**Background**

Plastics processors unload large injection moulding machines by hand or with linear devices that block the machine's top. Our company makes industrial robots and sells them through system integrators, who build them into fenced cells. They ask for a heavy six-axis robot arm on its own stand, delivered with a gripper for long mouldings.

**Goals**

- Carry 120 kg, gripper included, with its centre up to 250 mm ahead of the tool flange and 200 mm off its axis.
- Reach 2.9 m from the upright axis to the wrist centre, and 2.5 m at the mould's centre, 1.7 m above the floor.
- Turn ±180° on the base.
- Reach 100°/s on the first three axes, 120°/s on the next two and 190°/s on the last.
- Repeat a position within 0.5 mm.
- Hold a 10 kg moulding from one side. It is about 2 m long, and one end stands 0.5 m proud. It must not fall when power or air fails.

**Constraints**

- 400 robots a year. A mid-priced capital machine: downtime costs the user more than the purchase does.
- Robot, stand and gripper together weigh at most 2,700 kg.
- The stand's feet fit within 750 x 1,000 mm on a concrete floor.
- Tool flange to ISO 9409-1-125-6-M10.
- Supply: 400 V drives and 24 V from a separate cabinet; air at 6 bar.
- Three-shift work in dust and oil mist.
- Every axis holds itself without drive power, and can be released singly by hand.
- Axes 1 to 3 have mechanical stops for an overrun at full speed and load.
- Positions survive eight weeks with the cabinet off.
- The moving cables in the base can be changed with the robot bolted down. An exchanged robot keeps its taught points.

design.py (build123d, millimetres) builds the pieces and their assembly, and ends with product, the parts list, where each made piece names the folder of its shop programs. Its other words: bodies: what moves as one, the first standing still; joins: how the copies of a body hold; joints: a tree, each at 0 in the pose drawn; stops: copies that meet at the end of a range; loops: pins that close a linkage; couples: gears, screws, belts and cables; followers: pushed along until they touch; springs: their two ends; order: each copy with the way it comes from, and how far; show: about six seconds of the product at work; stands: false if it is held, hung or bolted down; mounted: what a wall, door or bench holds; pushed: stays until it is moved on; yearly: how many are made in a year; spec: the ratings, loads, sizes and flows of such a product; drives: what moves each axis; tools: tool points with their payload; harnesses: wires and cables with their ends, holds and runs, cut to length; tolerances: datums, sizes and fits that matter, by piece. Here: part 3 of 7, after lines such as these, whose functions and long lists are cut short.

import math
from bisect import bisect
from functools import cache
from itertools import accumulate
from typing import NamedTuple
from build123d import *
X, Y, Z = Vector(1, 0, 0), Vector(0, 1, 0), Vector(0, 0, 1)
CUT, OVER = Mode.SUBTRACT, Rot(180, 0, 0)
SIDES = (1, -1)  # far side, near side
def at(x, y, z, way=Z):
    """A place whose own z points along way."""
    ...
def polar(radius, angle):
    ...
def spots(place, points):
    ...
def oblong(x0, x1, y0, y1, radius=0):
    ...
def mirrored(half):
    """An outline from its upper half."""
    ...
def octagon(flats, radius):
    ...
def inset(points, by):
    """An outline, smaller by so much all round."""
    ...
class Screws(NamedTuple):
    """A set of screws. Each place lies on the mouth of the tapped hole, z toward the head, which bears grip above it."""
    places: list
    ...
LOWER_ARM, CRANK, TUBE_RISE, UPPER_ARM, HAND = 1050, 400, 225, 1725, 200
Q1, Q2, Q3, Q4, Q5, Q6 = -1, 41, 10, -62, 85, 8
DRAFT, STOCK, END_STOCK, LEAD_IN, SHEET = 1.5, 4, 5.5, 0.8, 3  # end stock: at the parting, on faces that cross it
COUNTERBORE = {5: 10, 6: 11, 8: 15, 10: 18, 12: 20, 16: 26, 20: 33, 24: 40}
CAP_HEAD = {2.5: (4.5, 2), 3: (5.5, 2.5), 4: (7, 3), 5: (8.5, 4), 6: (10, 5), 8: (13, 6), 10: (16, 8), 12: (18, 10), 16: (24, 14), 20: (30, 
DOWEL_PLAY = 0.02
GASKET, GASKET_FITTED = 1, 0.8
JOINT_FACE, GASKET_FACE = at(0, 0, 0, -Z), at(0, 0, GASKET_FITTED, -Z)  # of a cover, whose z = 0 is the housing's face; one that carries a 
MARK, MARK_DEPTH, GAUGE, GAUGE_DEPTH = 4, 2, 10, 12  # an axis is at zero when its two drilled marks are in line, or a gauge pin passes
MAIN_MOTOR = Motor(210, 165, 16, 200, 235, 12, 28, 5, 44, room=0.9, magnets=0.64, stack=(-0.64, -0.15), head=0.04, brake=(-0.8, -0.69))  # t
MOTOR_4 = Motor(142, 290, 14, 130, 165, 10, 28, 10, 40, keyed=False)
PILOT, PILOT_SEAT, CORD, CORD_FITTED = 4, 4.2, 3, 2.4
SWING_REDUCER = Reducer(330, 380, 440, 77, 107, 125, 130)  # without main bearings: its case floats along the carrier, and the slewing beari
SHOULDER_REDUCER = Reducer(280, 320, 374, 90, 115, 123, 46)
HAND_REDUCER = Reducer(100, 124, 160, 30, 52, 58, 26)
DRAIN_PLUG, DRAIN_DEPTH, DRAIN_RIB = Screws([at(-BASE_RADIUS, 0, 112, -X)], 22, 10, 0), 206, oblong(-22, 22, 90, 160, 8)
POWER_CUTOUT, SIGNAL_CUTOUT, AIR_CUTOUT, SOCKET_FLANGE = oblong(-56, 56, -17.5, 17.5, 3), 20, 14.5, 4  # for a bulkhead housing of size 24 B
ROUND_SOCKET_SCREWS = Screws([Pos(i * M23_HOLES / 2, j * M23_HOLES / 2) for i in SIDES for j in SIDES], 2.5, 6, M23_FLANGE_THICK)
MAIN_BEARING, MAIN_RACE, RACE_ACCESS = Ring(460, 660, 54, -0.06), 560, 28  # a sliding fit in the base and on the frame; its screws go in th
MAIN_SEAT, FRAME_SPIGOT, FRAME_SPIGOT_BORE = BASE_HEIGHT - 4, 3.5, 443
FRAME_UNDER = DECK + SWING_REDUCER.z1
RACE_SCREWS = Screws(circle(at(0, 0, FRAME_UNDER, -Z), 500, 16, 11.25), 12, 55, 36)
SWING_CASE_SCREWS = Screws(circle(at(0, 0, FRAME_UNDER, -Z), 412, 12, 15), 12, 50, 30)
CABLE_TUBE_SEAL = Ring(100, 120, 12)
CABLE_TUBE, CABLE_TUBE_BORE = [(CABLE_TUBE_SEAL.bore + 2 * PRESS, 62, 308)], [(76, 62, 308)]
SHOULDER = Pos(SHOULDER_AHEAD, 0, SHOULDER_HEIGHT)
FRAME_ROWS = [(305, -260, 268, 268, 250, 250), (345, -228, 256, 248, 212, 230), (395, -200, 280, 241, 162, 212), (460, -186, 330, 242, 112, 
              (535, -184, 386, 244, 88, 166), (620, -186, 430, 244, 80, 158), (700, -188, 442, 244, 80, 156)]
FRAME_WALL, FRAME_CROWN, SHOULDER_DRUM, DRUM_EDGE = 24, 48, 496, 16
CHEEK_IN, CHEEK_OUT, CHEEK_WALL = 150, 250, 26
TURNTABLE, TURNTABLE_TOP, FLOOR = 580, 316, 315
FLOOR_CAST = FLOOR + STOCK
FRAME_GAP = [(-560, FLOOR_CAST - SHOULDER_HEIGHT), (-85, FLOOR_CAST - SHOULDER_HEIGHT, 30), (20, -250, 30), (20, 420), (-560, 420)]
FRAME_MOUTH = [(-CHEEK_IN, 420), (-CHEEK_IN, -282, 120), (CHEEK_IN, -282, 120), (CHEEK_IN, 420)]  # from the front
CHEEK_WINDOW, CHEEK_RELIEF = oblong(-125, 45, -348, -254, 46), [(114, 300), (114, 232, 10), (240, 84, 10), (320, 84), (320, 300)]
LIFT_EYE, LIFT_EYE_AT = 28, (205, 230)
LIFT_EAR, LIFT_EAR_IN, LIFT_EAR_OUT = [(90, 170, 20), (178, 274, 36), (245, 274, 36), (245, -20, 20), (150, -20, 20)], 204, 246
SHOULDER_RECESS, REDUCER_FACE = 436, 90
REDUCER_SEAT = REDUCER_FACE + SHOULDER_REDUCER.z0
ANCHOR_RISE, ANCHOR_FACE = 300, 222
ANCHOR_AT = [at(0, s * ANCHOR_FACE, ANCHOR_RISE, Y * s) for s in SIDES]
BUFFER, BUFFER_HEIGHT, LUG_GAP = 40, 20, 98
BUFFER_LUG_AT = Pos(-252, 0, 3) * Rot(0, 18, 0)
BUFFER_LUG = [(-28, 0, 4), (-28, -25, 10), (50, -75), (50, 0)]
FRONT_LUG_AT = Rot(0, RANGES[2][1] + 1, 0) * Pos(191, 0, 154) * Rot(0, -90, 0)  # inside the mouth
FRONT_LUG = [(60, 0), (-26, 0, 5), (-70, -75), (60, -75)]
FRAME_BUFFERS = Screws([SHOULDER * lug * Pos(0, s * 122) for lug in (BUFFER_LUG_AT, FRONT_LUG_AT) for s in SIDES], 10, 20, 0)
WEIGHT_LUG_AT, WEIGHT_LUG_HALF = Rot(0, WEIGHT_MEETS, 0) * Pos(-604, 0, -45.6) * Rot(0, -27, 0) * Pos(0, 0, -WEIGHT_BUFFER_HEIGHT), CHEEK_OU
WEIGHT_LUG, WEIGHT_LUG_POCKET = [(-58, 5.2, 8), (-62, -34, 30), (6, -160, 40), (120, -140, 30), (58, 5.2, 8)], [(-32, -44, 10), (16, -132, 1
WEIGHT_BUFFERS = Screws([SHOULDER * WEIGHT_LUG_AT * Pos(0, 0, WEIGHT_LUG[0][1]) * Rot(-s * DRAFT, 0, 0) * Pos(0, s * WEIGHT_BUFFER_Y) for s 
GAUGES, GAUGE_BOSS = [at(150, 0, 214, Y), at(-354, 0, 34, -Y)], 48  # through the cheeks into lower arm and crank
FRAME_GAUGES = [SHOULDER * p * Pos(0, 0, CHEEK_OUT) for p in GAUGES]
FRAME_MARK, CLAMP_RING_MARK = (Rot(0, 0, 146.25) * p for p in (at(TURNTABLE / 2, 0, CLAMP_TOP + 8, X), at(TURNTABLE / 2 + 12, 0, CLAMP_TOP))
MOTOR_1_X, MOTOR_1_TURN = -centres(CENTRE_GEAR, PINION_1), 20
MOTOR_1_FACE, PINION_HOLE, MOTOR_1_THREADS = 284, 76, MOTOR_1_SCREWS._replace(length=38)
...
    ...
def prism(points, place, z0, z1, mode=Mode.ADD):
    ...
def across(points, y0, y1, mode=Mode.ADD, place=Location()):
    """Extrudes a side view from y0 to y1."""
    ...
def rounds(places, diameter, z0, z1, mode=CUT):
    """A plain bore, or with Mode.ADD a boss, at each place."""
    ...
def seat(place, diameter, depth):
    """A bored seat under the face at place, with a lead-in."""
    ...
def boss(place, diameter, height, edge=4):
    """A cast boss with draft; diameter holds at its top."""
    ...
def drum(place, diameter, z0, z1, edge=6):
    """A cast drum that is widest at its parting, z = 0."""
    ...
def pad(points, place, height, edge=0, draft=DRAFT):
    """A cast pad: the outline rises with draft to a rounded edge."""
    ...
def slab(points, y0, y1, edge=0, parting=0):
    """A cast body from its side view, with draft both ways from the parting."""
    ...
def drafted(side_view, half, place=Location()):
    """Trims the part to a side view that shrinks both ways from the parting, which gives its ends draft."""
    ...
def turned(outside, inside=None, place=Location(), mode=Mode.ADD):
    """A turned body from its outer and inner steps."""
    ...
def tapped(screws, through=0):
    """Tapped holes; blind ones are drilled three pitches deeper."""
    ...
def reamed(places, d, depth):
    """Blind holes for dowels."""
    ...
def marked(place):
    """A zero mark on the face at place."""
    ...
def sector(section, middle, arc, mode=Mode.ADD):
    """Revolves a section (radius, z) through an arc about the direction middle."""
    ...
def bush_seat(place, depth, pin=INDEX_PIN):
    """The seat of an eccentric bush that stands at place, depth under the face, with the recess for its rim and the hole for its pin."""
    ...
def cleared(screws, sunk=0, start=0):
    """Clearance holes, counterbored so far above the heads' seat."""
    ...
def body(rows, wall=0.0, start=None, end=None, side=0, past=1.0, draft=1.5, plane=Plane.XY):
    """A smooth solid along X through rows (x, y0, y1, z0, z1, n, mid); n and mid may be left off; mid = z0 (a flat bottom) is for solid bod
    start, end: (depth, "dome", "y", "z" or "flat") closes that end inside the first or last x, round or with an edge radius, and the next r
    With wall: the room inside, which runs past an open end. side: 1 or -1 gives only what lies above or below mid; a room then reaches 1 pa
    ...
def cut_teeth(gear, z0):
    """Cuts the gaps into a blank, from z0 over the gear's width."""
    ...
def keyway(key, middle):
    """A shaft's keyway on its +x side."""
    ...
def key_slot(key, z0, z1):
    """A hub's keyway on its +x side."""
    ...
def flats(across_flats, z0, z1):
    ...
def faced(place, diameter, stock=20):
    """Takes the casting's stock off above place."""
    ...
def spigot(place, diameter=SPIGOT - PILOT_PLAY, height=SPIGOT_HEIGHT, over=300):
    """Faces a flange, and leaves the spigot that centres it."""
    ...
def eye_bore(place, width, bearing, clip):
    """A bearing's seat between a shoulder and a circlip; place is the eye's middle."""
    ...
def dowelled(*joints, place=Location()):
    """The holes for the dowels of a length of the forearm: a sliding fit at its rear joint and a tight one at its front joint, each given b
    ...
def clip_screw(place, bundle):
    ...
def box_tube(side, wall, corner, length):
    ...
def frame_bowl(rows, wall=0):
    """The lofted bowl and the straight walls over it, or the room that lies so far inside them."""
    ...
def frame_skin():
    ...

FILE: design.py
@cache
def frame_room():
    with BuildPart() as part:
        add(frame_bowl([(FLOOR_CAST + 8, *FRAME_ROWS[1][1:]), *FRAME_ROWS[2:]], FRAME_WALL))
        rounds(SHOULDER * at(0, 0, 0, Y), SHOULDER_DRUM - 6, -CHEEK_OUT, CHEEK_OUT)
        across(FRAME_GAP, -CHEEK_IN, CHEEK_IN, place=SHOULDER)
        prism(FRAME_MOUTH, SHOULDER * Plane.YZ.location, 0, 320)
        across(CHEEK_RELIEF, -LIFT_EAR_IN, LIFT_EAR_IN, place=SHOULDER)
        across(WEIGHT_LUG_POCKET, CHEEK_WALL - CHEEK_OUT + 4, CHEEK_OUT - CHEEK_WALL - 4, place=SHOULDER * WEIGHT_LUG_AT)
        across(BOX_PAD_POCKET, CHEEK_WALL - CHEEK_OUT, 0)
        for s in SIDES:
            across(BUFFER_LUG, s * LUG_GAP, s * CHEEK_OUT, CUT, SHOULDER * BUFFER_LUG_AT)
            across(FRONT_LUG, s * LUG_GAP, s * CHEEK_OUT, CUT, SHOULDER * FRONT_LUG_AT)
        across(CHEEK_WINDOW, -280, 280, place=SHOULDER)
        rounds(SHOULDER * at(0, 0, 0, Y), SHOULDER_REDUCER.case - 2 * STOCK, -200, 200, Mode.ADD)
        rounds([SHOULDER * p for p in REDUCER_AT], SHOULDER_RECESS, SHOULDER_REDUCER.z0 + STOCK, 190, Mode.ADD)
        spin(GEAR_ROOM)
        rounds(at(MOTOR_1_X, 0, 0), PINION_HOLE, PINION_WELL, 340, Mode.ADD)
    return part.part


def make_frame():
    with BuildPart() as part:
        add(frame_skin())
        add(frame_room(), mode=CUT)
        spigot(at(0, 0, FRAME_UNDER, -Z), MAIN_BEARING.shaft, FRAME_SPIGOT, 600)
        faced(at(0, 0, FRAME_UNDER, -Z), FRAME_SPIGOT_BORE)
        seat(at(0, 0, FRAME_UNDER, -Z), SWING_REDUCER.case, 20)
        seat(at(0, 0, GEAR_ROOM_TOP, -Z), CABLE_TUBE_SEAL.bore, CABLE_TUBE[0][2] - GEAR_ROOM_TOP)
        faced(at(MOTOR_1_X, 0, FLOOR), MOTOR_1_FACE, STOCK)
        seat(at(MOTOR_1_X, 0, FLOOR), MAIN_MOTOR.pilot, PILOT_SEAT)
        tapped(MOTOR_1_THREADS)
        reducers = [SHOULDER * p for p in REDUCER_AT]
        rounds(reducers, MOTOR_PLATE + 10, SHOULDER_REDUCER.z0, SHOULDER_REDUCER.z0 + STOCK)
        for place, anchor in zip(reducers, ANCHOR_AT):
            seat(place * Pos(0, 0, SHOULDER_REDUCER.z0), SHOULDER_REDUCER.case, REDUCER_SEAT - CHEEK_IN)
            faced(SHOULDER * anchor, 60)
            seat(SHOULDER * anchor, 32, ANCHOR_PILOT)
        tapped(ANCHOR_THREAD.on(*(SHOULDER * p for p in ANCHOR_AT)), ANCHOR_FACE - CHEEK_IN - ANCHOR_PILOT)
        for screws in (CASE_SCREWS, PLATE_SCREWS):
            tapped(screws.on(*reducers), REDUCER_SEAT - CHEEK_IN)
        rounds(SHOULDER * at(LIFT_EYE_AT[0], 0, LIFT_EYE_AT[1], Y), LIFT_EYE, -CHEEK_OUT, CHEEK_OUT)
        rounds(FRAME_GAUGES, GAUGE, CHEEK_IN - CHEEK_OUT, 0)
        marked(FRAME_MARK)
        faced(BOX_AT, 440)
        rounds(BOX_AT * Pos(*BOX_ENTRY_AT), BOX_ENTRY, -46, 0)
        tapped(FRAME_PLUG, FLOOR - GEAR_ROOM_TOP)
        for screws in (RACE_SCREWS, SWING_CASE_SCREWS, FRAME_BUFFERS, WEIGHT_BUFFERS, BOX_SCREWS.on(BOX_AT), BRACKET_SCREWS.on(BRACKETS["frame"])):
            tapped(screws)
    return part.part


MOTOR_PLATE_SECTION = [(PLATE_HOLE / 2, SHOULDER_REDUCER.z1 - STOCK), (MOTOR_PLATE / 2, SHOULDER_REDUCER.z1 - STOCK), (MOTOR_PLATE / 2 - 1, PLATE_RIM, 6), (MOTOR_PLATE_BOSS / 2 + 8, PLATE_RIM, 6),
                       (MOTOR_PLATE_BOSS / 2, PLATE_FACE + STOCK), (PLATE_HOLE / 2 + 1.5, PLATE_FACE + STOCK)]


@cache
def motor_plate_skin():
    with BuildPart() as part:
        spin(MOTOR_PLATE_SECTION)
    return part.part


@cache
def make_motor_plate():
    with BuildPart() as part:
        add(motor_plate_skin())
        faced(at(0, 0, SHOULDER_REDUCER.z1, -Z), 420)
        faced(at(0, 0, PLATE_FACE), 420)
        seat(at(0, 0, SHOULDER_REDUCER.z1, -Z), SHOULDER_REDUCER.case, 10)
        seat(at(0, 0, PLATE_FACE), MAIN_MOTOR.pilot, PILOT_SEAT)
        cleared(PLATE_SCREWS, 10)
        rounds(CASE_SCREWS.places, COUNTERBORE[12], CASE_SCREWS.grip, CASE_SCREWS.grip + 14)  # over the heads that hold the reducer
        tapped(SHOULDER_MOTOR_SCREWS)
        rounds(PLATE_PLUGS.places, PLUG_FACE, 0, PLATE_FACE - PLATE_RIM)
        tapped(PLATE_PLUGS, PLATE_RIM - SHOULDER_REDUCER.z1 - 10)
    return part.part


@cache
def board_box_skin():
    return pad(BOX, at(0, 0, BOX_HEIGHT + 3), -BOX_HEIGHT - 6)


@cache
def board_box_room():
    with BuildPart() as part:
        add(pad(inset(BOX, BOX_WALL - 1), at(0, 0, BOX_HEIGHT + 30), BOX_FLOOR - BOX_HEIGHT - 30, 4))
        rounds(LID_SCREWS.places, LID_BOSS, -BOX_HEIGHT, 3)
    return part.part


def make_board_box():
    with BuildPart() as part:
        add(board_box_skin())
        add(board_box_room(), mode=CUT)
        faced(at(0, 0, 0, -Z), 460)
        faced(at(0, 0, BOX_HEIGHT), 460)
        rounds(Pos(*BOX_ENTRY_AT), BOX_ENTRY, 0, BOX_FLOOR + 4)
        cleared(BOX_SCREWS)
        tapped(LID_SCREWS)
        tapped(POST_THREADS, BOX_FLOOR)
    return part.part


@cache
def box_lid_skin():
    with BuildPart() as part:
        add(pad(BOX, LID_AT * Pos(0, 0, -3), LID_RIM + 3, 8))
        add(body(LID_ROWS, side=1, plane=LID_PLANE, **LID_ENDS))
        add(pad(inset(BUTTON_WELL, -2), LID_AT * Pos(0, 0, 40), LID_PANEL - 40, 3, 3), mode=CUT)
    return part.part


@cache
def box_lid_room():
    return body(LID_ROOM_ROWS, start=(30, "dome"), end=(54, "dome"), side=1, plane=LID_PLANE)


def make_box_lid():
    with BuildPart() as part:
        add(box_lid_skin())
        faced(LID_AT * OVER, 460)
        add(box_lid_room(), mode=CUT)
        rounds(spots(RELEASE_AT, BUTTONS), BUTTON + 1, 0, BOX_HEIGHT)
        cleared(LID_SCREWS, 40)
    return part.part


def make_lid_gasket():
    """It seals on the box's rim and on the buttons' shoulders."""
    with BuildPart() as part:
        prism(BOX, Pos(0, 0, BOX_HEIGHT), 0, GASKET)
        rounds(spots(RELEASE_AT, BUTTONS), BUTTON - 0.4, 0, BOX_HEIGHT)
        cleared(LID_SCREWS)
    return part.part


@cache
def make_release_button():
    """Its cap lies sunk in a guard ring."""
    shoulder = BOX_HEIGHT - RELEASE_AT.position.Z - BOARD_THICK
    top = shoulder + GASKET_FITTED + LID_PANEL + BUTTON_GUARD
    with BuildPart() as part:
        turned([(BUTTON_BODY, 0, shoulder), (BUTTON, shoulder, top)])
        rounds(Location(), BUTTON - 3, top - 4, top)
        turned([(BUTTON - 4, top - 5, top - 1)])
    return part.part

def bare_board(headers, holder_holes=()):
    pegs = {(x + s * (HEADER_PITCH * (row - 1) / 2 - PEG_INSET) * (row > 3), PEG_Y) for x, row in headers.values() for s in SIDES}
    with BuildPart() as part:
        prism(BOARD, Location(), 0, BOARD_THICK)
        rounds(spots(Location(), BOARD_HOLES), BOARD_HOLE, 0, BOARD_THICK)
        rounds(spots(Location(), sorted(pegs)), HEADER_PEG, 0, BOARD_THICK)
        for place in holder_holes:
            rounds(place, CELL_HOLDER_HOLE, 0, BOARD_THICK)
    return part.part


def make_measurement_board():
    return bare_board(MEASURING_HEADERS, spots(CELL_AT, CELL_HOLDER_HOLES))


def make_brake_board():
    return bare_board(RELEASE_HEADERS)


def bracket_flat(height, bend):
    """The outline of a cable bracket with its bend laid flat: the foot, then the tongue with a head that keeps the tie on."""
    top = 4 * SHEET - bend - height
    return mirrored([(BRACKET_FOOT, BRACKET_HALF, 5), (top + 42, BRACKET_HALF, 3), (top + 42, BRACKET_TONGUE, 2), (top + 8, BRACKET_TONGUE, 1.5), (top + 8, BRACKET_TONGUE + 5, 2), (top, BRACKET_TONGUE + 5, 2)])


def bracket(height):
    bend, flat = at(2 * SHEET, 0, 2 * SHEET, Y), bracket_flat(height, 0)
    with BuildPart() as part:
        rounds(bend, 4 * SHEET, -BRACKET_HALF, BRACKET_HALF, Mode.ADD)
        rounds(bend, 2 * SHEET, -BRACKET_HALF, BRACKET_HALF)
        prism(oblong(-9, 0, 0, 9), bend, -BRACKET_HALF, BRACKET_HALF, Mode.INTERSECT)
        prism(mirrored([flat[0], (2 * SHEET, BRACKET_HALF)]), Location(), 0, SHEET)
        prism([(2 * SHEET, BRACKET_HALF), *flat[1:-1], (2 * SHEET, -BRACKET_HALF)], Pos(0, 0, 4 * SHEET) * Rot(0, 90, 0), 0, SHEET)
        cleared(BRACKET_SCREWS)
    return part.part


@cache
def make_cable_bracket():
    return bracket(BRACKET_HEIGHT)


def make_wrist_cable_bracket():
    return bracket(LONG_BRACKET_HEIGHT)


# ---------------------------------------------------------------- lower arm, crank, counterweight and rod

@cache
def lower_arm_skin():
    with BuildPart() as part:
        drum(at(0, 0, 0, Y), HUB, HUB_SPLIT - STOCK, HUB_FACE + STOCK)
        add(slab(HUB_WEB, HUB_SPLIT + 3, HUB_FACE - 4, 10))
        add(body(ARM_ROWS, start=(25, "flat"), end=(86, "z"), plane=UPRIGHT))
        drum(at(0, 0, LOWER_ARM, Y), EAR_BOSS, -EAR_OUT - STOCK, EAR_OUT + STOCK, 3)
        add(slab(BUFFER_BAR, -105, 105, 4))
        add(slab(STRIKER, -STRIKER_HALF, STRIKER_HALF, 4))
    return part.part


@cache
def lower_arm_room():
    with BuildPart() as part:
        add(body(ARM_ROOM_ROWS, ARM_WALL, start=(35, "flat"), end=(35, "flat"), plane=UPRIGHT))
        across(CABLE_FAN, *CABLE_FAN_Y)
        across(ROD_RELIEF, HUB_SPLIT - 10, FORK_GAP)
        across(BEAM_RELIEF, HUB_SPLIT - 10, BEAM_INNER + BEAM_GAP)
        rounds(at(0, 0, 0, Y), HUB_CORE, -80, CABLE_FAN_Y[0] + 1, Mode.ADD)
        rounds(Location(), THROAT_HOLE, THROAT_FLOOR - 60, THROAT_FLOOR + 1, Mode.ADD)
        across(ARM_THROAT, -EAR_IN, EAR_IN)
    return part.part


def make_lower_arm():
    with BuildPart() as part:
        add(lower_arm_skin())
        add(lower_arm_room(), mode=CUT)
        faced(at(0, HUB_FACE, 0, Y), HUB + 4, STOCK)
        faced(at(0, HUB_SPLIT, 0, -Y), HUB + 4, STOCK)
        seat(at(0, HUB_FACE, 0, Y), SHOULDER_REDUCER.carrier, HUB_FACE - REDUCER_FACE)
        seat(at(0, HUB_SPLIT, 0, -Y), CRANK_BEARING.seat, 2 * CRANK_BEARING.width)
        tapped(CARRIER_SCREWS.on(REDUCER_AT[0]))
        rounds(EAR_AT, EAR_BOSS + 4, 0, STOCK)
        rounds(EAR_AT, ELBOW_SEAL.outer, EAR_IN - EAR_OUT, 0)
        for place in EAR_AT:
            seat(place, ELBOW_BEARING.seat, ELBOW_BEARING.width)
        rounds(EAR_AT, ELBOW_ABUTMENT.outer, -ELBOW_BEARING.width - ELBOW_ABUTMENT.width, 0)
        reamed([GAUGES[0] * Pos(0, 0, STRIKER_HALF)], GAUGE, GAUGE_DEPTH)
        prism(BUFFER_PAD, at(BUFFER_FACE, 0, 0, X), -10, 0, CUT)
        tapped(ARM_BUFFERS, 32)
        tapped(ARM_HOLES, ARM_HOLES.length)
        tapped(BRACKET_SCREWS.on(BRACKETS["throat"]))
    return part.part


@cache
def crank_skin():
    with BuildPart() as part:
        drum(at(0, CRANK_PARTING, 0, Y), HUB - 6, -HUB_FACE - STOCK - CRANK_PARTING, CRANK_INNER - CRANK_PARTING)
        boss(at(0, CRANK_INNER, 0, Y), 116, 3 + STOCK, 2)
        boss(at(0, CRANK_INNER, 0, Y), CRANK_BEARING.bore + 2 * STOCK, 2 * CRANK_BEARING.width + 2, 2)
        add(slab(CRANK_BEAM, -HUB_FACE + 1, BEAM_INNER, 8, CRANK_PARTING))
        add(slab(CRANK_HEAD, -CRANK_HALF, CRANK_HALF, 6, CRANK_PARTING))
    return part.part


@cache
def crank_room():
    with BuildPart() as part:
        across(ROD_SWEEP, -FORK_GAP, FORK_GAP)
        rounds(at(-CRANK, 0, 0, Y), ROD_EYE + 14, -FORK_GAP, FORK_GAP, Mode.ADD)
        across(oblong(-CRANK - 40, -CRANK + 40, -130, 0), -FORK_GAP, FORK_GAP)
        across(oblong(-590, -260, -140, 110), -FORK_GAP, FORK_GAP, Mode.INTERSECT)
        rounds(at(0, HUB_SPLIT, 0, Y), CRANK_BORE, -60, 60, Mode.ADD)
    return part.part


def pin_bore(half):
    """The hole through a fork for a rod pin, with the recesses for its head and its washer."""
    for s, floor in zip(SIDES, (WASHER_FACE, half - PIN_HEAD.width)):
        rounds(at(-CRANK, 0, 0, Y * s), PIN_RECESS, floor, half)
        seat(at(-CRANK, s * floor, 0, Y * s), PIN_HOLE, floor)


def make_crank():
    journal, r = at(0, HUB_SPLIT, 0, Y), CRANK_BEARING.shaft / 2
    with BuildPart() as part:
        add(crank_skin())
        add(crank_room(), mode=CUT)
        spin([(r, 0), (80, 0), (80, JOURNAL), (r - LEAD_IN, JOURNAL), (r, JOURNAL - LEAD_IN)], journal, CUT)
        faced(at(0, -HUB_FACE, 0, -Y), HUB, STOCK)
        seat(at(0, -HUB_FACE, 0, -Y), SHOULDER_REDUCER.carrier, HUB_FACE - REDUCER_FACE)
        tapped(CARRIER_SCREWS.on(REDUCER_AT[1]))
        prism(CRANK_SEAT, Location(), WEIGHT_SEAT, 80, CUT)
        pin_bore(CRANK_HALF)
        reamed([GAUGES[1] * Pos(0, 0, CRANK_HALF)], GAUGE, GAUGE_DEPTH)
        tapped(WEIGHT_SCREWS)
        tapped(CRANK_PIN_LOCK, 40)
    return part.part


@cache
def counterweight_skin():
    with BuildPart() as part:
        add(slab(WEIGHT, -WEIGHT_HALF, WEIGHT_HALF))
        for s in SIDES:
            prism(oblong(-200, 450, -s * 30, s * 250), Pos(FACET_AT[0], s * FACET_AT[1], FACET_AT[2]) * Rot(0, FACET_SLOPE, 0) * Rot(-s * FACET_LEAN, 0, 0), 0, 250, CUT)
            prism([(x, s * y) for x, y in FLANK_TAPER], Location(), -200, 200, CUT)
        flanks = [edge for face in part.faces() if abs(face.normal_at().Y) > 0.5 for edge in face.edges()]
        fillet([edge for edge in part.edges() if edge in flanks and abs(edge.center().Y) > WEIGHT_ARM_HALF], WEIGHT_EDGE)
        add(slab(WEIGHT_ARM, -WEIGHT_ARM_HALF, WEIGHT_ARM_HALF, 5))
    return part.part


@cache
def counterweight_room():
    with BuildPart() as part:
        across(ROD_SWEEP, -WEIGHT_GROOVE, WEIGHT_GROOVE)
        across(oblong(-950, -300, -100, 290), -WEIGHT_GROOVE, WEIGHT_GROOVE, Mode.INTERSECT)
    return part.part


@cache
def counterweight_hollows():
    with BuildPart() as part:
        spin(STOP_SWEEP, OVERRUN_AT)
        across(MOTOR_SWEEP, -MOTOR_SWEEP_HALF, MOTOR_SWEEP_HALF, place=OVERRUN_AT)
        for x, (roof, tip, flank) in WEIGHT_SLOTS.items():
            half = [(roof, SLOT_FINGER[0], 20), *((tip, y, 20) for y in SLOT_FINGER), *flank]
            prism(mirrored(half), Pos(x, 0) * Plane.ZY.location, -WEIGHT_SLOT / 2, WEIGHT_SLOT / 2)
        for s in SIDES:
            across(SLOT_HORN, *(s * y for y in SLOT_HORN_Y))
    return part.part


def make_counterweight():
    with BuildPart() as part:
        add(counterweight_skin())
        add([counterweight_room(), counterweight_hollows()], mode=CUT)
        prism(WEIGHT_FACE, Location(), WEIGHT_SEAT - 10, WEIGHT_SEAT, CUT)
        cleared(WEIGHT_SCREWS, 70)
    return part.part


ROD_EYES = [at(0, 0, z, -Y) for z in (0, LOWER_ARM)]


@cache
def rod_skin():
    with BuildPart() as part:
        add(slab(oblong(-ROD_DEPTH / 2, ROD_DEPTH / 2, 46, LOWER_ARM - 46, 10), -ROD_WIDTH / 2, ROD_WIDTH / 2, 7))
        for s in SIDES:
            add(pad(oblong(-15, 15, 130, LOWER_ARM - 130, 14), side_plane(s * ROD_WIDTH / 2).location, s * 12, 4, 15), mode=CUT)
        for place in ROD_EYES:
            drum(place, ROD_EYE, -ROD_EYE_WIDTH / 2, ROD_EYE_WIDTH / 2, 4)
    return part.part


def make_parallel_rod():
    with BuildPart() as part:
        add(rod_skin())
        for place in ROD_EYES:
            eye_bore(place, ROD_EYE_WIDTH, EYE_BEARING, EYE_CLIP)
    return part.part


def pin_steps(half):
    shoulder, neck = EYE_BEARING.width / 2, half - PIN_HEAD.width
    return [(EYE_BEARING.bore - PIN_PLAY / 2, -PIN_END, shoulder), (PIN_HOLE - PIN_PLAY, shoulder, neck), (PIN_HEAD.outer, neck, half)]


def make_crank_pin():
    with BuildPart() as part:
        turned(pin_steps(CRANK_HALF))
        tapped(PIN_SCREW)
    return part.part


def make_tail_pin():
    with BuildPart() as part:
        turned(pin_steps(TAIL_HALF))
        tapped(PIN_SCREW)
    return part.part


@cache
def make_rod_spacer():
    with BuildPart() as part:
        turned([(EYE_SPACER.outer, 0, EYE_SPACER.width)], [(EYE_SPACER.bore, 0, EYE_SPACER.width)])
    return part.part


# ---------------------------------------------------------------- spring units

EYE = at(0, 0, 0, X)


@cache
def spring_head_skin():
    with BuildPart() as part:
        spin(SPRING_DOME, Rot(0, 0, 90))
        drafted(oblong(-120, 120, 0, SPRING_SPIGOT + END_STOCK), 110, Rot(0, 0, 90))
        drum(EYE, ROD_EYE, -ROD_EYE_WIDTH / 2, ROD_EYE_WIDTH / 2, 4)
        add(Rot(0, 0, 90) * slab([(-50, 5, 8), (50, 5, 8), (80, 80, 8), (-80, 80, 8)], -18, 18, 5))
    return part.part


@cache
def make_spring_head():
    r = SPRING_BORE / 2 - 0.2
    with BuildPart() as part:
        add(spring_head_skin())
        spin([(0, SPRING_SPIGOT), (r - LEAD_IN, SPRING_SPIGOT), (r, SPRING_SPIGOT - LEAD_IN), (r, SPRING_TOP), (110, SPRING_TOP), (110, 120), (0, 120)], mode=CUT)
        eye_bore(EYE, ROD_EYE_WIDTH, EYE_BEARING, EYE_CLIP)
        rounds(JACK_SCREWS.places, COUNTERBORE[JACK_SCREWS.d], 0, 15)
        tapped(JACK_SCREWS, SPRING_SPIGOT - JACK_SCREWS.places[0].position.Z)
    return part.part


@cache
def make_spring_tube():
    with BuildPart() as part:
        rounds(Location(), SPRING_TUBE, SPRING_TOP, SPRING_END, Mode.ADD)
        rounds(Location(), SPRING_BORE, SPRING_TOP, SPRING_END)
        rounds(Location(), SPRING_CLIP.outer, SPRING_CAP[-1][2], SPRING_CAP[-1][2] + SPRING_CLIP.width + 0.15)
    return part.part


@cache
def make_spring_cap():
    with BuildPart() as part:
        turned(SPRING_CAP, SPRING_CAP_BORE)
        rounds(BREATHER_AT, BREATHER, -40, 0)
    return part.part


@cache
def make_piston():
    with BuildPart() as part:
        turned(PISTON, PISTON_BORE)
    return part.part


@cache
def make_piston_rod():
    with BuildPart() as part:
        turned(PISTON_ROD)
        flats(*PISTON_ROD_FLATS)
    return part.part


@cache
def rod_eye_skin():
    with BuildPart() as part:
        drum(EYE, LOWER_EYE, -LOWER_EYE_WIDTH / 2, LOWER_EYE_WIDTH / 2, 3)
        add(Rot(0, 0, 90) * slab([(-30, -15, 6), (30, -15, 6), (18, -80, 5), (-18, -80, 5)], -17, 17, 3))
    return part.part


@cache
def make_rod_eye():
    with BuildPart() as part:
        add(rod_eye_skin())
        faced(LOWER_EYE_THREAD.places[0], 70)
        tapped(LOWER_EYE_THREAD)
        eye_bore(EYE, LOWER_EYE_WIDTH, LOWER_EYE_BEARING, LOWER_EYE_CLIP)
    return part.part


SPRING_SPAN = math.dist(polar(LOWER_ARM, Q2), (ANCHOR_RISE, 0))
SPRING_FITTED = SPRING_CAP[-1][1] - SPRING_SPAN - PISTON[0][2]


def coil_spring(coil):
    with BuildPart() as part:
        spin(oblong(coil.outer / 2 - coil.wire, coil.outer / 2, 0, SPRING_FITTED - 2 * coil.step))
    return part.part


@cache
def make_balancing_spring():
    return coil_spring(OUTER_SPRING)


@cache
def make_inner_spring():
    return coil_spring(INNER_SPRING)


@cache
def make_anchor_pin():
    with BuildPart() as part:
        turned(ANCHOR_PIN)
        flats(*ANCHOR_FLATS)
    return part.part


# ---------------------------------------------------------------- elbow and axis 4

BARREL_AT = at(0, 0, TUBE_RISE, X)


@cache
def elbow_skin():
    r = BARREL / 2
    with BuildPart() as part:
        prism(CASE, BARREL_AT, CASE_REAR - 20, CASE_FRONT + 20)
        drafted(oblong(CASE_REAR - 11, CASE_FRONT + 11, 0, 450), 310)
        spin([(0, -240), (r + 2, -240), (r - 2, 60), (r + 3, 72, 6), (r + 2, BARREL_FRONT + 9), (0, BARREL_FRONT + 9)], BARREL_AT * Rot(0, 0, 90))
        drafted(oblong(-400, BARREL_FRONT + END_STOCK, 0, 450), 310)
        add(slab(ELBOW_LUG, -LUG_HALF - STOCK, LUG_HALF + STOCK, 8))
        add(slab(ELBOW_TAIL, -TAIL_HALF, TAIL_HALF, 8))
    return part.part


@cache
def elbow_room():
    with BuildPart() as part:
        prism(CASE_ROOM, BARREL_AT, CASE_REAR - 70, CASE_FLOOR)
        spin(BARREL_ROOM, BARREL_AT)
    return part.part


@cache
def elbow_channel():
    with BuildPart() as part:
        across(CHANNEL, -FORK_GAP, FORK_GAP)
        across(CHANNEL_WINDOW, -TAIL_HALF - 2, TAIL_HALF + 2)
    return part.part


MOTOR_4_SEAT, MOTOR_4_FACE = at(CASE_FRONT, MOTOR_4_Y, TUBE_RISE, X), oblong(-180, 74, -104, 104, 40)
CASE_FACE, LUG_FACE = oblong(-320, 200, 44 - TUBE_RISE, 200), 190
SEAL_SHOULDER = BARREL_FRONT - FRONT_SEAL.width
BARREL_MARK, SHAFT_MARK = BARREL_AT * ROLL_MARK * at(BARREL / 2 + 2, 0, BARREL_FRONT - 7, X), ROLL_MARK * at(TUBE_COLLAR / 2, 0, BARREL_FRONT + 10, X)


def make_elbow_housing():
    with BuildPart() as part:
        add(elbow_skin())
        add([elbow_room(), elbow_channel()], mode=CUT)
        prism(CASE_FACE, BARREL_AT, CASE_REAR - 20, CASE_REAR, CUT)
        faced(BARREL_AT * Pos(0, 0, BARREL_FRONT), 280)
        seat(BARREL_AT * Pos(0, 0, BARREL_FRONT), FRONT_SEAL.outer, FRONT_SEAL.width)
        seat(BARREL_AT * Pos(0, 0, SEAL_SHOULDER), FRONT_BEARING.seat, SEAL_SHOULDER - FRONT_SEAT)
        marked(BARREL_MARK)
        seat(GEAR_CASE, REAR_BEARING.seat, REAR_BEARING.width)
        rounds(GEAR_CASE * Pos(*LAY_4), WHEEL_4_ROOM, -GEAR_RELIEF, CASE_DEPTH)
        bush_seat(GEAR_CASE * BUSHES_4[0], -BUSHES_4[0].position.Z)
        prism(MOTOR_4_FACE, MOTOR_4_SEAT, 0, 15, CUT)
        rounds(MOTOR_4_SEAT, MOTOR_4.pilot, -PILOT_SEAT, 0)
        rounds(MOTOR_4_SEAT, MOTOR_4_HOLE, CASE_FLOOR - CASE_FRONT, 0)
        rounds(LUG_AT, LUG_FACE, 0, STOCK)
        for place in LUG_AT:
            seat(place, 50, ELBOW_PILOT)
        tapped(ELBOW_THREAD.on(*LUG_AT), LUG_HALF - FORK_GAP - ELBOW_PILOT)
        pin_bore(TAIL_HALF)
        tapped(TAIL_PIN_LOCK, 40)
        reamed([COVER_4_AT * p for p in COVER_4_DOWELS.places], COVER_4_DOWELS.d, COVER_4_DOWELS.depth)
        for screws in (MOTOR_4_SCREWS, COVER_4_SCREWS.on(COVER_4_AT), clip_screw(*CLIPS["channel"])):
            tapped(screws)
    return part.part


@cache
def make_elbow_shaft():
    with BuildPart() as part:
        turned(ELBOW_SHAFT)
        flats(*ELBOW_FLATS)
    return part.part


COVER_4_BUSH = Pos(0, 0, -CASE_DEPTH) * BUSHES_4[1]


@cache
def elbow_cover_skin():
    with BuildPart() as part:
        add(pad(COVER_4, at(0, 0, -3), COVER_4_THICK + 3, 4))
        boss(Location(), 190, COVER_4_BOSS + 3, 8)
        boss(Pos(*LAY_4), 88, 27, 8)
        boss(Location(), ROLL_GROOVE_BOSS.outer, ROLL_GROOVE_BOSS.width, 8)
        add(pad(SOCKET_PAD, SOCKET_PLATE_AT * Pos(0, 0, -SOCKET_PLATE_AT.position.Z), SOCKET_PLATE_AT.position.Z, 3))
    return part.part


def roll_groove(z):
    """Sketch of the groove for the buffer of axis 4; a lug stays on -y."""
    with BuildSketch(Plane.XY.offset(z)) as groove:
        Circle(ROLL_GROOVE.outer / 2)
        Circle(ROLL_GROOVE.bore / 2, mode=CUT)
        Polygon((0, 0), *(polar(ROLL_GROOVE.outer, -90 - s * ROLL_LUG_ARC / 2) for s in SIDES), align=None, mode=CUT)
        fillet(groove.vertices().sort_by(Axis.Y)[:4], ROLL_GROOVE_CORNER)
    return groove.sketch


def make_elbow_cover():
    with BuildPart() as part:
        add(elbow_cover_skin())
        faced(JOINT_FACE, 700)
        faced(at(0, 0, COVER_4_BOSS), 200)
        rounds(Location(), NUT_ROOM.outer, 0, NUT_ROOM.width)
        rounds(Location(), REAR_SEAL.bore + 6, 0, COVER_4_BOSS)
        seat(at(0, 0, COVER_4_BOSS), REAR_SEAL.outer, REAR_SEAL.width + 4)
        bush_seat(COVER_4_BUSH, COVER_4_BUSH.position.Z, COVER_4_PIN)
        extrude(roll_groove(0), ROLL_GROOVE.width, dir=Z, mode=CUT)
        tapped(SOCKET_PLATE_SCREWS.on(SOCKET_PLATE_AT))
        cleared(COVER_4_SCREWS, 10)
        rounds(COVER_4_DOWELS.places, COVER_4_DOWELS.d + DOWEL_PLAY, 0, COVER_4_THICK)
        rounds(COVER_4_PLUGS.places, PLUG_FACE, 0, 2)
        tapped(COVER_4_PLUGS, COVER_4_THICK)
        tapped(BRACKET_SCREWS.on(BRACKETS["rear"]).within(COVER_4_AT))
    return part.part


def make_socket_plate():
    with BuildPart() as part:
        prism(SOCKET_PLATE, Location(), 0, SHEET)
        rounds(WRIST_SOCKETS, SIGNAL_CUTOUT, -SHEET, 0)
        tapped(ROUND_SOCKET_SCREWS.on(*WRIST_SOCKETS), SHEET)
        cleared(SOCKET_PLATE_SCREWS)
    return part.part


def make_drag_ring():
    with BuildPart() as part:
        add(make_ring(DRAG_RING))
        sector(oblong(DRAG_RING.bore / 2, DRAG_TAB, 0, DRAG_RING.width), 90, DRAG_TAB_ARC)
        prism(inset(ROLL_BUFFER, 0.2), Rot(0, 0, 90), 0, DRAG_RING.width, CUT)  # it grips the buffer
    return part.part


def make_roll_buffer():
    with BuildPart() as part:
        prism(ROLL_BUFFER, Rot(0, 0, 90), -ROLL_BUFFER_HEIGHT / 2, ROLL_BUFFER_HEIGHT / 2)
    return part.part


def make_tube_shaft():
    with BuildPart() as part:
        turned(TUBE_SHAFT)
        rounds(Location(), TUBE_SHAFT_BORE, TUBE_SHAFT[0][1], TUBE_SHAFT[-1][2])
        keyway(TUBE_KEY, TUBE_KEY_X)
        tapped(TUBE_SCREWS, TUBE_START - TUBE_SHAFT[-2][1])
        dowelled(None, 0)
        marked(SHAFT_MARK)
    return part.part

def make_tube_gear():
    with BuildPart() as part:
        turned(TUBE_GEAR_BLANK, TUBE_GEAR_BORE)
        key_slot(TUBE_KEY, *TUBE_GEAR_BORE[0][1:])
        extrude(roll_groove(TUBE_GEAR_BLANK[1][2]), ROLL_GROOVE.width, dir=-Z, mode=CUT)
        cut_teeth(TUBE_GEAR, TUBE_GEAR_BLANK[1][1])
    return part.part


def make_roll_lay_shaft():
    with BuildPart() as part:
        turned(LAY_SHAFT_4)
        keyway(LAY_KEY_4, LAY_KEY_4_Z)
        cut_teeth(LAY_PINION_4, LAY_SHAFT_4[3][1])
    return part.part


@cache
def make_lay_bush():
    with BuildPart() as part:
        turned(LAY_BUSH, LAY_BUSH_BORE)
        seat(Pos(0, ECCENTRIC, BUSH_LENGTH), LAY_BEARING.seat, BUSH_LENGTH - BUSH_BOTTOM)
        rounds(INDEX_HOLES, INDEX_HOLE, 0, BUSH_LENGTH)
    return part.part


def make_roll_wheel():
    with BuildPart() as part:
        turned(WHEEL_4_BLANK, WHEEL_4_BORE)
        key_slot(LAY_KEY_4, *WHEEL_4_BORE[0][1:])
        cut_teeth(WHEEL_4, WHEEL_4_BLANK[1][1])
    return part.part


def make_roll_pinion():
    with BuildPart() as part:
        turned(PINION_4_BLANK)
        cut_teeth(PINION_4, PINION_4_BLANK[2][1])
    return part.part


# ---------------------------------------------------------------- tube and extender, z along the tube

def corner_flange(z0, z1):
    """A square flange whose corners stand out over the octagon; it parts along y = 0."""
    half = FLANGE / 2
    with BuildPart() as part:
        prism(mirrored([(half + 2, 0), (half, half, 24), (-half, half, 24), (-half - 2, 0)]), Location(), z0 - 9, z1 + 9)
        drafted(oblong(-FLANGE, FLANGE, z0 - END_STOCK, z1 + END_STOCK), half + 9)
    return part.part


TUBE_SECTION = [(OCTAGON / 2 + 1, 0), *octagon(OCTAGON, 14)[:4], (-OCTAGON / 2 - 1, 0), *octagon(OCTAGON, 14)[4:]]
ALONG_TUBE = at(0, 0, 0, X)


def back_faced(place):
    """Turns the back of the flange whose face is at place, under the screws' heads."""
    spin(oblong(FLANGE_NECK / 2, FLANGE_SWING / 2, -FLANGE_THICK - NECK_WIDTH, -FLANGE_THICK), place, CUT)


def hose_clip_screws(z0, z1):
    return Screws([clip_screw(p, TOOL_BUNDLE).places[0] for p in HOSE_CLIPS if z0 < p.position.X < z1], 6, 12, CLIP_BAND)


@cache
def tube_room():
    with BuildPart() as part:
        rounds(Location(), TUBE_BORE, 0, UPPER_ARM, Mode.ADD)
    return part.part


@cache
def arm_tube_room():
    with BuildPart() as part:
        add(tube_room())
        prism(INNER_PAD, ALONG_TUBE.inverse() * INNER_PAD_AT, 0, INNER_PAD_WALL, CUT)
    return part.part


def inner_clip_thread():
    """It is tapped through, from outside."""
    screws = clip_screw(INNER_CLIP, TOOL_BUNDLE).within(ALONG_TUBE)
    return screws._replace(places=[p * up(-INNER_PAD_WALL) * OVER for p in screws.places])


@cache
def arm_tube_skin():
    with BuildPart() as part:
        rounds(Location(), TUBE_COLLAR, TUBE_START - 9, TUBE_START + FLANGE_THICK + 9, Mode.ADD)
        drafted(oblong(-FLANGE, FLANGE, TUBE_START - END_STOCK, TUBE_START + FLANGE_THICK + END_STOCK), TUBE_COLLAR / 2 + 9)
        prism(TUBE_SECTION, Location(), TUBE_START + 10, COLLAR - 10)
        for s in SIDES:
            spin(TUBE_BOSS, at(s * OCTAGON / 2, 0, TUBE_BOSS_X, X * s))
        add(corner_flange(COLLAR - FLANGE_THICK, COLLAR))
    return part.part


def make_arm_tube():
    with BuildPart() as part:
        add(arm_tube_skin())
        add(arm_tube_room(), mode=CUT)
        for place in (at(0, 0, TUBE_START, -Z), at(0, 0, COLLAR)):
            faced(place, 300)
            seat(place, SPIGOT, SPIGOT_HEIGHT + 1)
            back_faced(place)
        dowelled(0, 1)
        cleared(TUBE_SCREWS)
        cleared(FLANGE_SCREWS.on(Pos(0, 0, COLLAR)))
        prism(OUTLET_WINDOW, ALONG_TUBE.inverse() * OUTLET_AT, -OUTLET_DEPTH, 0, CUT)
        tapped(OUTLET_SCREWS.on(OUTLET_AT).within(ALONG_TUBE), 16)
        tapped(hose_clip_screws(TUBE_START, COLLAR).within(ALONG_TUBE), 16)
        tapped(inner_clip_thread(), INNER_PAD_WALL)
    return part.part


def make_outlet_plate():
    with BuildPart() as part:
        prism(OUTLET_PLATE, Location(), 0, SHEET)
        rounds([*AIR_OUTLET.places, TOOL_SOCKET_AT], AIR_CUTOUT, -SHEET, 0)
        cleared(OUTLET_SCREWS)
    return part.part


@cache
def extender_skin():
    with BuildPart() as part:
        prism(TUBE_SECTION, Location(), COLLAR + 10, WRIST_START - 10)
        add(corner_flange(COLLAR - SPIGOT_HEIGHT, COLLAR + FLANGE_THICK))
        add(corner_flange(WRIST_START - FLANGE_THICK, WRIST_START))
    return part.part


def make_extender():
    with BuildPart() as part:
        add(extender_skin())
        add(tube_room(), mode=CUT)
        spigot(at(0, 0, COLLAR, -Z))
        faced(at(0, 0, WRIST_START), 300)
        seat(at(0, 0, WRIST_START), SPIGOT, SPIGOT_HEIGHT + 1)
        tapped(FLANGE_SCREWS.on(Pos(0, 0, COLLAR)), FLANGE_THROUGH)
        back_faced(at(0, 0, WRIST_START))
        dowelled(1, 2)
        cleared(FLANGE_SCREWS.on(Pos(0, 0, WRIST_START)))
        tapped(hose_clip_screws(COLLAR, WRIST_START).within(ALONG_TUBE), 16)
    return part.part


# ---------------------------------------------------------------- wrist

@cache
def wrist_fork_skin():
    with BuildPart() as part:
        add(body(NECK_ROWS, plane=NECK_PLANE))
        add(slab(EAR, GEAR_FACE - STOCK, CABLE_FACE + STOCK))
        add([slab(rib, -OCTAGON / 2, OCTAGON / 2, 6) for rib in NECK_RIBS])
        add(ALONG_TUBE * Rot(0, 0, 90) * corner_flange(NECK - SPIGOT_HEIGHT, NECK + FLANGE_THICK))
    return part.part


@cache
def wrist_fork_room():
    with BuildPart() as part:
        rounds(ALONG_TUBE, NECK_BORE, NECK - 70, BULKHEAD - STOCK, Mode.ADD)
        rounds(ALONG_TUBE, BEVEL_CASE - 2 * STOCK, BULKHEAD - 10, BULKHEAD + 30, Mode.ADD)
        prism(CABLE_NOTCH, ALONG_TUBE, BULKHEAD - 10, BULKHEAD + 30)
        across(FORK_ROOM, PINION_WALL - POCKET_FLOOR, POCKET_FLOOR)
        across(EAR_POCKET, POCKET_FLOOR, CABLE_FACE + 30)
        across(EAR_POCKET, -POCKET_FLOOR, GEAR_FACE - 30)
        across(FORK_THROAT, -FORK_IN, FORK_IN)
    return part.part


def make_wrist_fork():
    with BuildPart() as part:
        add(wrist_fork_skin())
        add(wrist_fork_room(), mode=CUT)
        spigot(at(NECK, 0, 0, -X))
        dowelled(2, None, place=at(-UPPER_ARM, 0, 0, X))
        tapped(FLANGE_SCREWS.on(at(NECK, 0, 0, X)))
        faced(at(BULKHEAD, 0, 0, -X), NECK_BORE - 6, STOCK)
        seat(at(BULKHEAD, 0, 0, -X), BEVEL_CASE, 20)
        tapped(MOTOR_5_SCREWS, 20)
        for s, cover in zip(SIDES, (CABLE_COVER_AT, GEAR_COVER_AT)):
            faced(cover, 640)
            seat(at(0, s * POCKET_FLOOR, 0, Y * s), TILT_BEARING.seat, TILT_CUP_DEPTH)
            rounds(at(0, s * POCKET_FLOOR, 0, Y * s), TILT_ABUTMENT.outer, -TILT_CUP_DEPTH - TILT_ABUTMENT.width, 0)
            tapped(WRIST_COVER_SCREWS.on(cover))
        rounds(at(0, 0, 0, Y), TILT_SEAL.outer, -POCKET_FLOOR, POCKET_FLOOR)
        rounds(GEAR_POCKET, TILT_GEAR_ROOM, 0, -GEAR_FACE - POCKET_FLOOR)
        bush_seat(GEAR_POCKET * BUSHES_5[0], -BUSHES_5[0].position.Z)
        tapped(WRIST_BUFFERS)
        tapped(clip_screw(Location(), HAND_BUNDLE).on(*FORK_CLIPS))
        marked(FORK_MARK)
        seat(GEAR_POCKET * Pos(*BEVEL), PINION_BEARING.seat, PINION_BEARING.width)
        rounds(GEAR_POCKET * Pos(*BEVEL), PINION_SEAL.outer, -PINION_WALL, 0)
        reamed([GEAR_COVER_AT * p for p in GEAR_COVER_DOWELS.places], GEAR_COVER_DOWELS.d, GEAR_COVER_DOWELS.depth)
    return part.part


@cache
def wrist_cover_skin(height):
    return pad(inset(EAR, 3), at(0, 0, -3), height + 3, min(height / 2, 16), 4)


@cache
def wrist_cover_room(rim):
    return pad(inset(EAR, rim), at(0, 0, -25), COVER_ROOM + 25, 4)


GEAR_COVER_BUSH = Pos(0, 0, POCKET_FLOOR + GEAR_FACE) * BUSHES_5[1]
NOSE_SEAT = at(*BEVEL, COVER_ROOM, -Z), NOSE_BEARING.outer + NOSE_PLAY, NOSE_BEARING.width + LAY_SHIM.width


def make_gear_cover():
    with BuildPart() as part:
        add(wrist_cover_skin(GEAR_COVER_HEIGHT))
        add(wrist_cover_room(GEAR_COVER_RIM), mode=CUT)
        faced(JOINT_FACE, 640)
        bush_seat(GEAR_COVER_BUSH, GEAR_COVER_BUSH.position.Z - COVER_ROOM)
        seat(*NOSE_SEAT)
        cleared(WRIST_COVER_SCREWS, GEAR_COVER_HEIGHT)
        reamed(GEAR_COVER_DOWELS.above, GEAR_COVER_DOWELS.d + DOWEL_PLAY, GEAR_COVER_DOWELS.depth)
        faced(GEAR_COVER_PLUG.places[0], PLUG_FACE)
        tapped(GEAR_COVER_PLUG, GEAR_COVER_PLUG_WALL)
    return part.part


def make_cable_cover():
    with BuildPart() as part:
        add(wrist_cover_skin(CABLE_COVER_HEIGHT))
        add(wrist_cover_room(CABLE_COVER_RIM), mode=CUT)
        faced(GASKET_FACE, 640)
        cleared(WRIST_COVER_SCREWS, 30)
    return part.part


def make_wrist_gasket():
    with BuildPart() as part:
        prism(inset(EAR, 3), Location(), 0, GASKET)
        prism(inset(EAR, CABLE_COVER_RIM), Location(), 0, GASKET, CUT)
        cleared(WRIST_COVER_SCREWS)
    return part.part


def make_tilt_gear():
    with BuildPart() as part:
        turned(TILT_GEAR_BLANK, TILT_GEAR_BORE)
        cleared(TILT_GEAR_SCREWS)
        cut_teeth(TILT_GEAR, TILT_GEAR_BLANK[-1][1])
    return part.part


def make_tilt_lay_shaft():
    with BuildPart() as part:
        turned(LAY_SHAFT_5)
        keyway(LAY_KEY_5, LAY_KEY_5_Z)
        cut_teeth(LAY_PINION_5, LAY_SHAFT_5[2][1])
    return part.part


def make_tilt_wheel():
    with BuildPart() as part:
        turned(WHEEL_5_BLANK, WHEEL_5_BORE)
        key_slot(LAY_KEY_5, *WHEEL_5_BORE[0][1:])
        cut_teeth(WHEEL_5, WHEEL_5_BLANK[1][1])
    return part.part


def make_tilt_pinion():
    with BuildPart() as part:
        turned(PINION_SHAFT_5)
        keyway(BEVEL_KEY, BEVEL_KEY_Z)
        cut_teeth(PINION_5, PINION_SHAFT_5[4][1])
    return part.part


def make_trunnion():
    with BuildPart() as part:
        turned(TRUNNION, TRUNNION_BORE)
        cleared(TRUNNION_SCREWS, 10)
        tapped(clip_screw(*CLIPS["trunnion"]))
    return part.part


@cache
def tilt_housing_skin():
    r = HAND_REDUCER.flange / 2
    with BuildPart() as part:
        add(slab(TILT, -TILT_HALF, TILT_HALF, 8))
        spin([(0, 50), (60, 50), (r - 0.5, 80, 10), (r - 0.5, TILT_FACE + 9), (0, TILT_FACE + 9)], ALONG_TUBE * Rot(0, 0, 90))
        drafted(oblong(-100, TILT_FACE + END_STOCK, -100, 100), 100)
    return part.part


@cache
def tilt_housing_room():
    with BuildPart() as part:
        prism(TILT_ROOM, ALONG_TUBE, -56, TILT_FACE + 70)
        fillet(part.faces().sort_by(Axis.X)[0].edges(), 16)
    return part.part


def make_tilt_housing():
    with BuildPart() as part:
        add(tilt_housing_skin())
        add(tilt_housing_room(), mode=CUT)
        faced(at(TILT_FACE, 0, 0, X), 200)
        for s in SIDES:
            recess = at(0, s * (TILT_HALF - TILT_RECESS.width), 0, Y * s)
            faced(recess, TILT_RECESS.outer)
            seat(recess, TILT_PILOT, TILT_HUB[0][2])
        rounds(TRUNNION_AT[0], TRUNNION_BORE[0][0], -20, 0)
        tapped(TRUNNION_SCREWS.on(TRUNNION_AT[0]), 26)
        tapped(TILT_GEAR_SCREWS.on(TRUNNION_AT[1]), 28)
        tapped(HAND_SCREWS)
        marked(TILT_MARK)
    return part.part


def make_motor_adapter():
    with BuildPart() as part:
        turned(ADAPTER, ADAPTER_BORE)
        cleared(HAND_SCREWS.within(HAND_AT))
        tapped(MOTOR_6_SCREWS.within(HAND_AT))
        tapped(GREASE_PLUGS)
        reamed(GREASE_PLUGS.places, GREASE_WAY, GREASE_DEPTH)
        reamed(GREASE_WAYS, GREASE_PORT, GREASE_PLUGS.places[0].position.Z - ADAPTER_BORE[0][2])
        marked(ADAPTER_MARK)
    return part.part


def make_tool_flange():
    with BuildPart() as part:
        turned(TOOL_FLANGE, TOOL_FLANGE_BORE)
        cleared(TOOL_FLANGE_SCREWS, TOOL_FLANGE_SCREWS.d)
        tapped(TOOL_SCREWS, -TOOL_FLANGE[0][1])
        rounds(TOOL_DOWEL_AT, TOOL_DOWEL, TOOL_FLANGE[0][1], 0)
        marked(FLANGE_MARK)
    return part.part


# ---------------------------------------------------------------- gripper

SADDLE_AT = Pos(0, 0, RAIL_Z - RAIL / 2 - SADDLE_THICK)
RAIL_AT = at(0, RAIL_ENDS[0], 0, Y)
RAIL_HOLES = BAR_SCREWS.on(*(Pos(0, y) for y in CROSS_BAR_Y)).within(RAIL_AT)


def make_gripper_foot():
    with BuildPart() as part:
        turned(POST_FOOT, POST_FOOT_BORE)
        cleared(TOOL_SCREWS)
        rounds(TOOL_DOWEL_AT, TOOL_DOWEL + 0.1, 0, 16)
    return part.part


def round_tube(diameter, wall, length):
    with BuildPart() as part:
        with BuildSketch():
            Circle(diameter / 2)
            Circle(diameter / 2 - wall, mode=CUT)
        extrude(amount=length)
    return part.part


def make_gripper_post():
    return round_tube(POST, POST_WALL, POST_LENGTH)


def make_gripper_saddle():
    with BuildPart() as part:
        prism(SADDLE, Location(), 0, SADDLE_THICK)
        rounds(Location(), POST_FOOT_BORE[-1][0], 0, SADDLE_THICK)
        tapped(EJECTOR_SCREWS.on(EJECTOR_AT).within(SADDLE_AT), SADDLE_THICK)
    return part.part


@cache
def make_gripper_rail():
    with BuildPart() as part:
        add(box_tube(RAIL, RAIL_WALL, RAIL_WALL + 1, RAIL_ENDS[1] - RAIL_ENDS[0]))
        cleared(RAIL_HOLES)
        rounds(RAIL_HOLES.places, NUT_ACCESS, -RAIL, -RAIL / 2)
    return part.part


@cache
def make_gripper_horn():
    return box_tube(RAIL, RAIL_WALL, RAIL_WALL + 1, HORN_LENGTH)


@cache
def make_gripper_rung():
    return box_tube(RAIL, RAIL_WALL, RAIL_WALL + 1, 2 * RAIL_X - RAIL)


@cache
def make_cross_bar():
    return round_tube(BAR, BAR_WALL, CROSS_BAR)


@cache
def make_gripper_boom():
    with BuildPart() as part:
        add(Pos(0, 0, -BAR) * round_tube(BAR, BAR_WALL, BOOM + BAR))
        faced(Rot(0, 180 - BOOM_SKEW, 0), 3 * BAR, 2 * BAR)
    return part.part


def make_front_bar():
    return round_tube(BAR, BAR_WALL, FRONT_BAR)


@cache
def make_gripper_gusset():
    with BuildPart() as part:
        prism(GUSSET, Location(), -GUSSET_THICK / 2, GUSSET_THICK / 2)
        rounds(GUSSET_HOLE_AT, GUSSET_HOLE, -GUSSET_THICK, GUSSET_THICK)
    return part.part


def make_gripper_web():
    with BuildPart() as part:
        prism(WEB, Location(), -WEB_THICK / 2, WEB_THICK / 2)
    return part.part


@cache
def make_manifold_shelf():
    with BuildPart() as part:
        prism(SHELF, Location(), -SHELF_THICK, 0)
        tapped(MANIFOLD_SCREWS, SHELF_THICK)
    return part.part


def make_nest_block():
    with BuildPart() as part:
        prism(NEST, Location(), 0, REST_HEIGHT + NEST_FENCE_HEIGHT)
        prism(oblong(-130, 130, NEST[0][1] + NEST_FENCE, 50), Location(), REST_HEIGHT, REST_HEIGHT + NEST_FENCE_HEIGHT, CUT)
        cleared(NEST_SCREWS, REST_HEIGHT)
    return part.part


# ---------------------------------------------------------------- standard parts

def hexagon(across_flats, z0, z1, mode=Mode.ADD):
    prism([polar(across_flats / math.sqrt(3), 60 * k) for k in range(6)], Location(), z0, z1, mode)


def socket_screw(d, length, head, height, key, socket=None):
    edge = d / 12
    with BuildPart() as part:
        spin([(0, -length), (d / 2 - edge, -length), (d / 2, edge - length), (d / 2, 0), *([(head / 2, 0), (head / 2, height - edge), (head / 2 - edge, height)] if height else []), (0, height)])
        hexagon(key, height - (socket or 0.55 * d), height, CUT)
    return part.part


@cache
def make_cap_screw(d, length):
    return socket_screw(d, length, CAP_HEAD[d][0], d, CAP_HEAD[d][1])


@cache
def make_set_screw(d, length):
    return socket_screw(d, length, 0, 0, d / 2)


@cache
def make_oil_plug():
    return socket_screw(FRAME_PLUG.d, FRAME_PLUG.length, 19, 3, 6)  # DIN 908


def make_drain_plug():
    return socket_screw(DRAIN_PLUG.d, DRAIN_PLUG.length, 0, 0, 10, 5)  # DIN 906
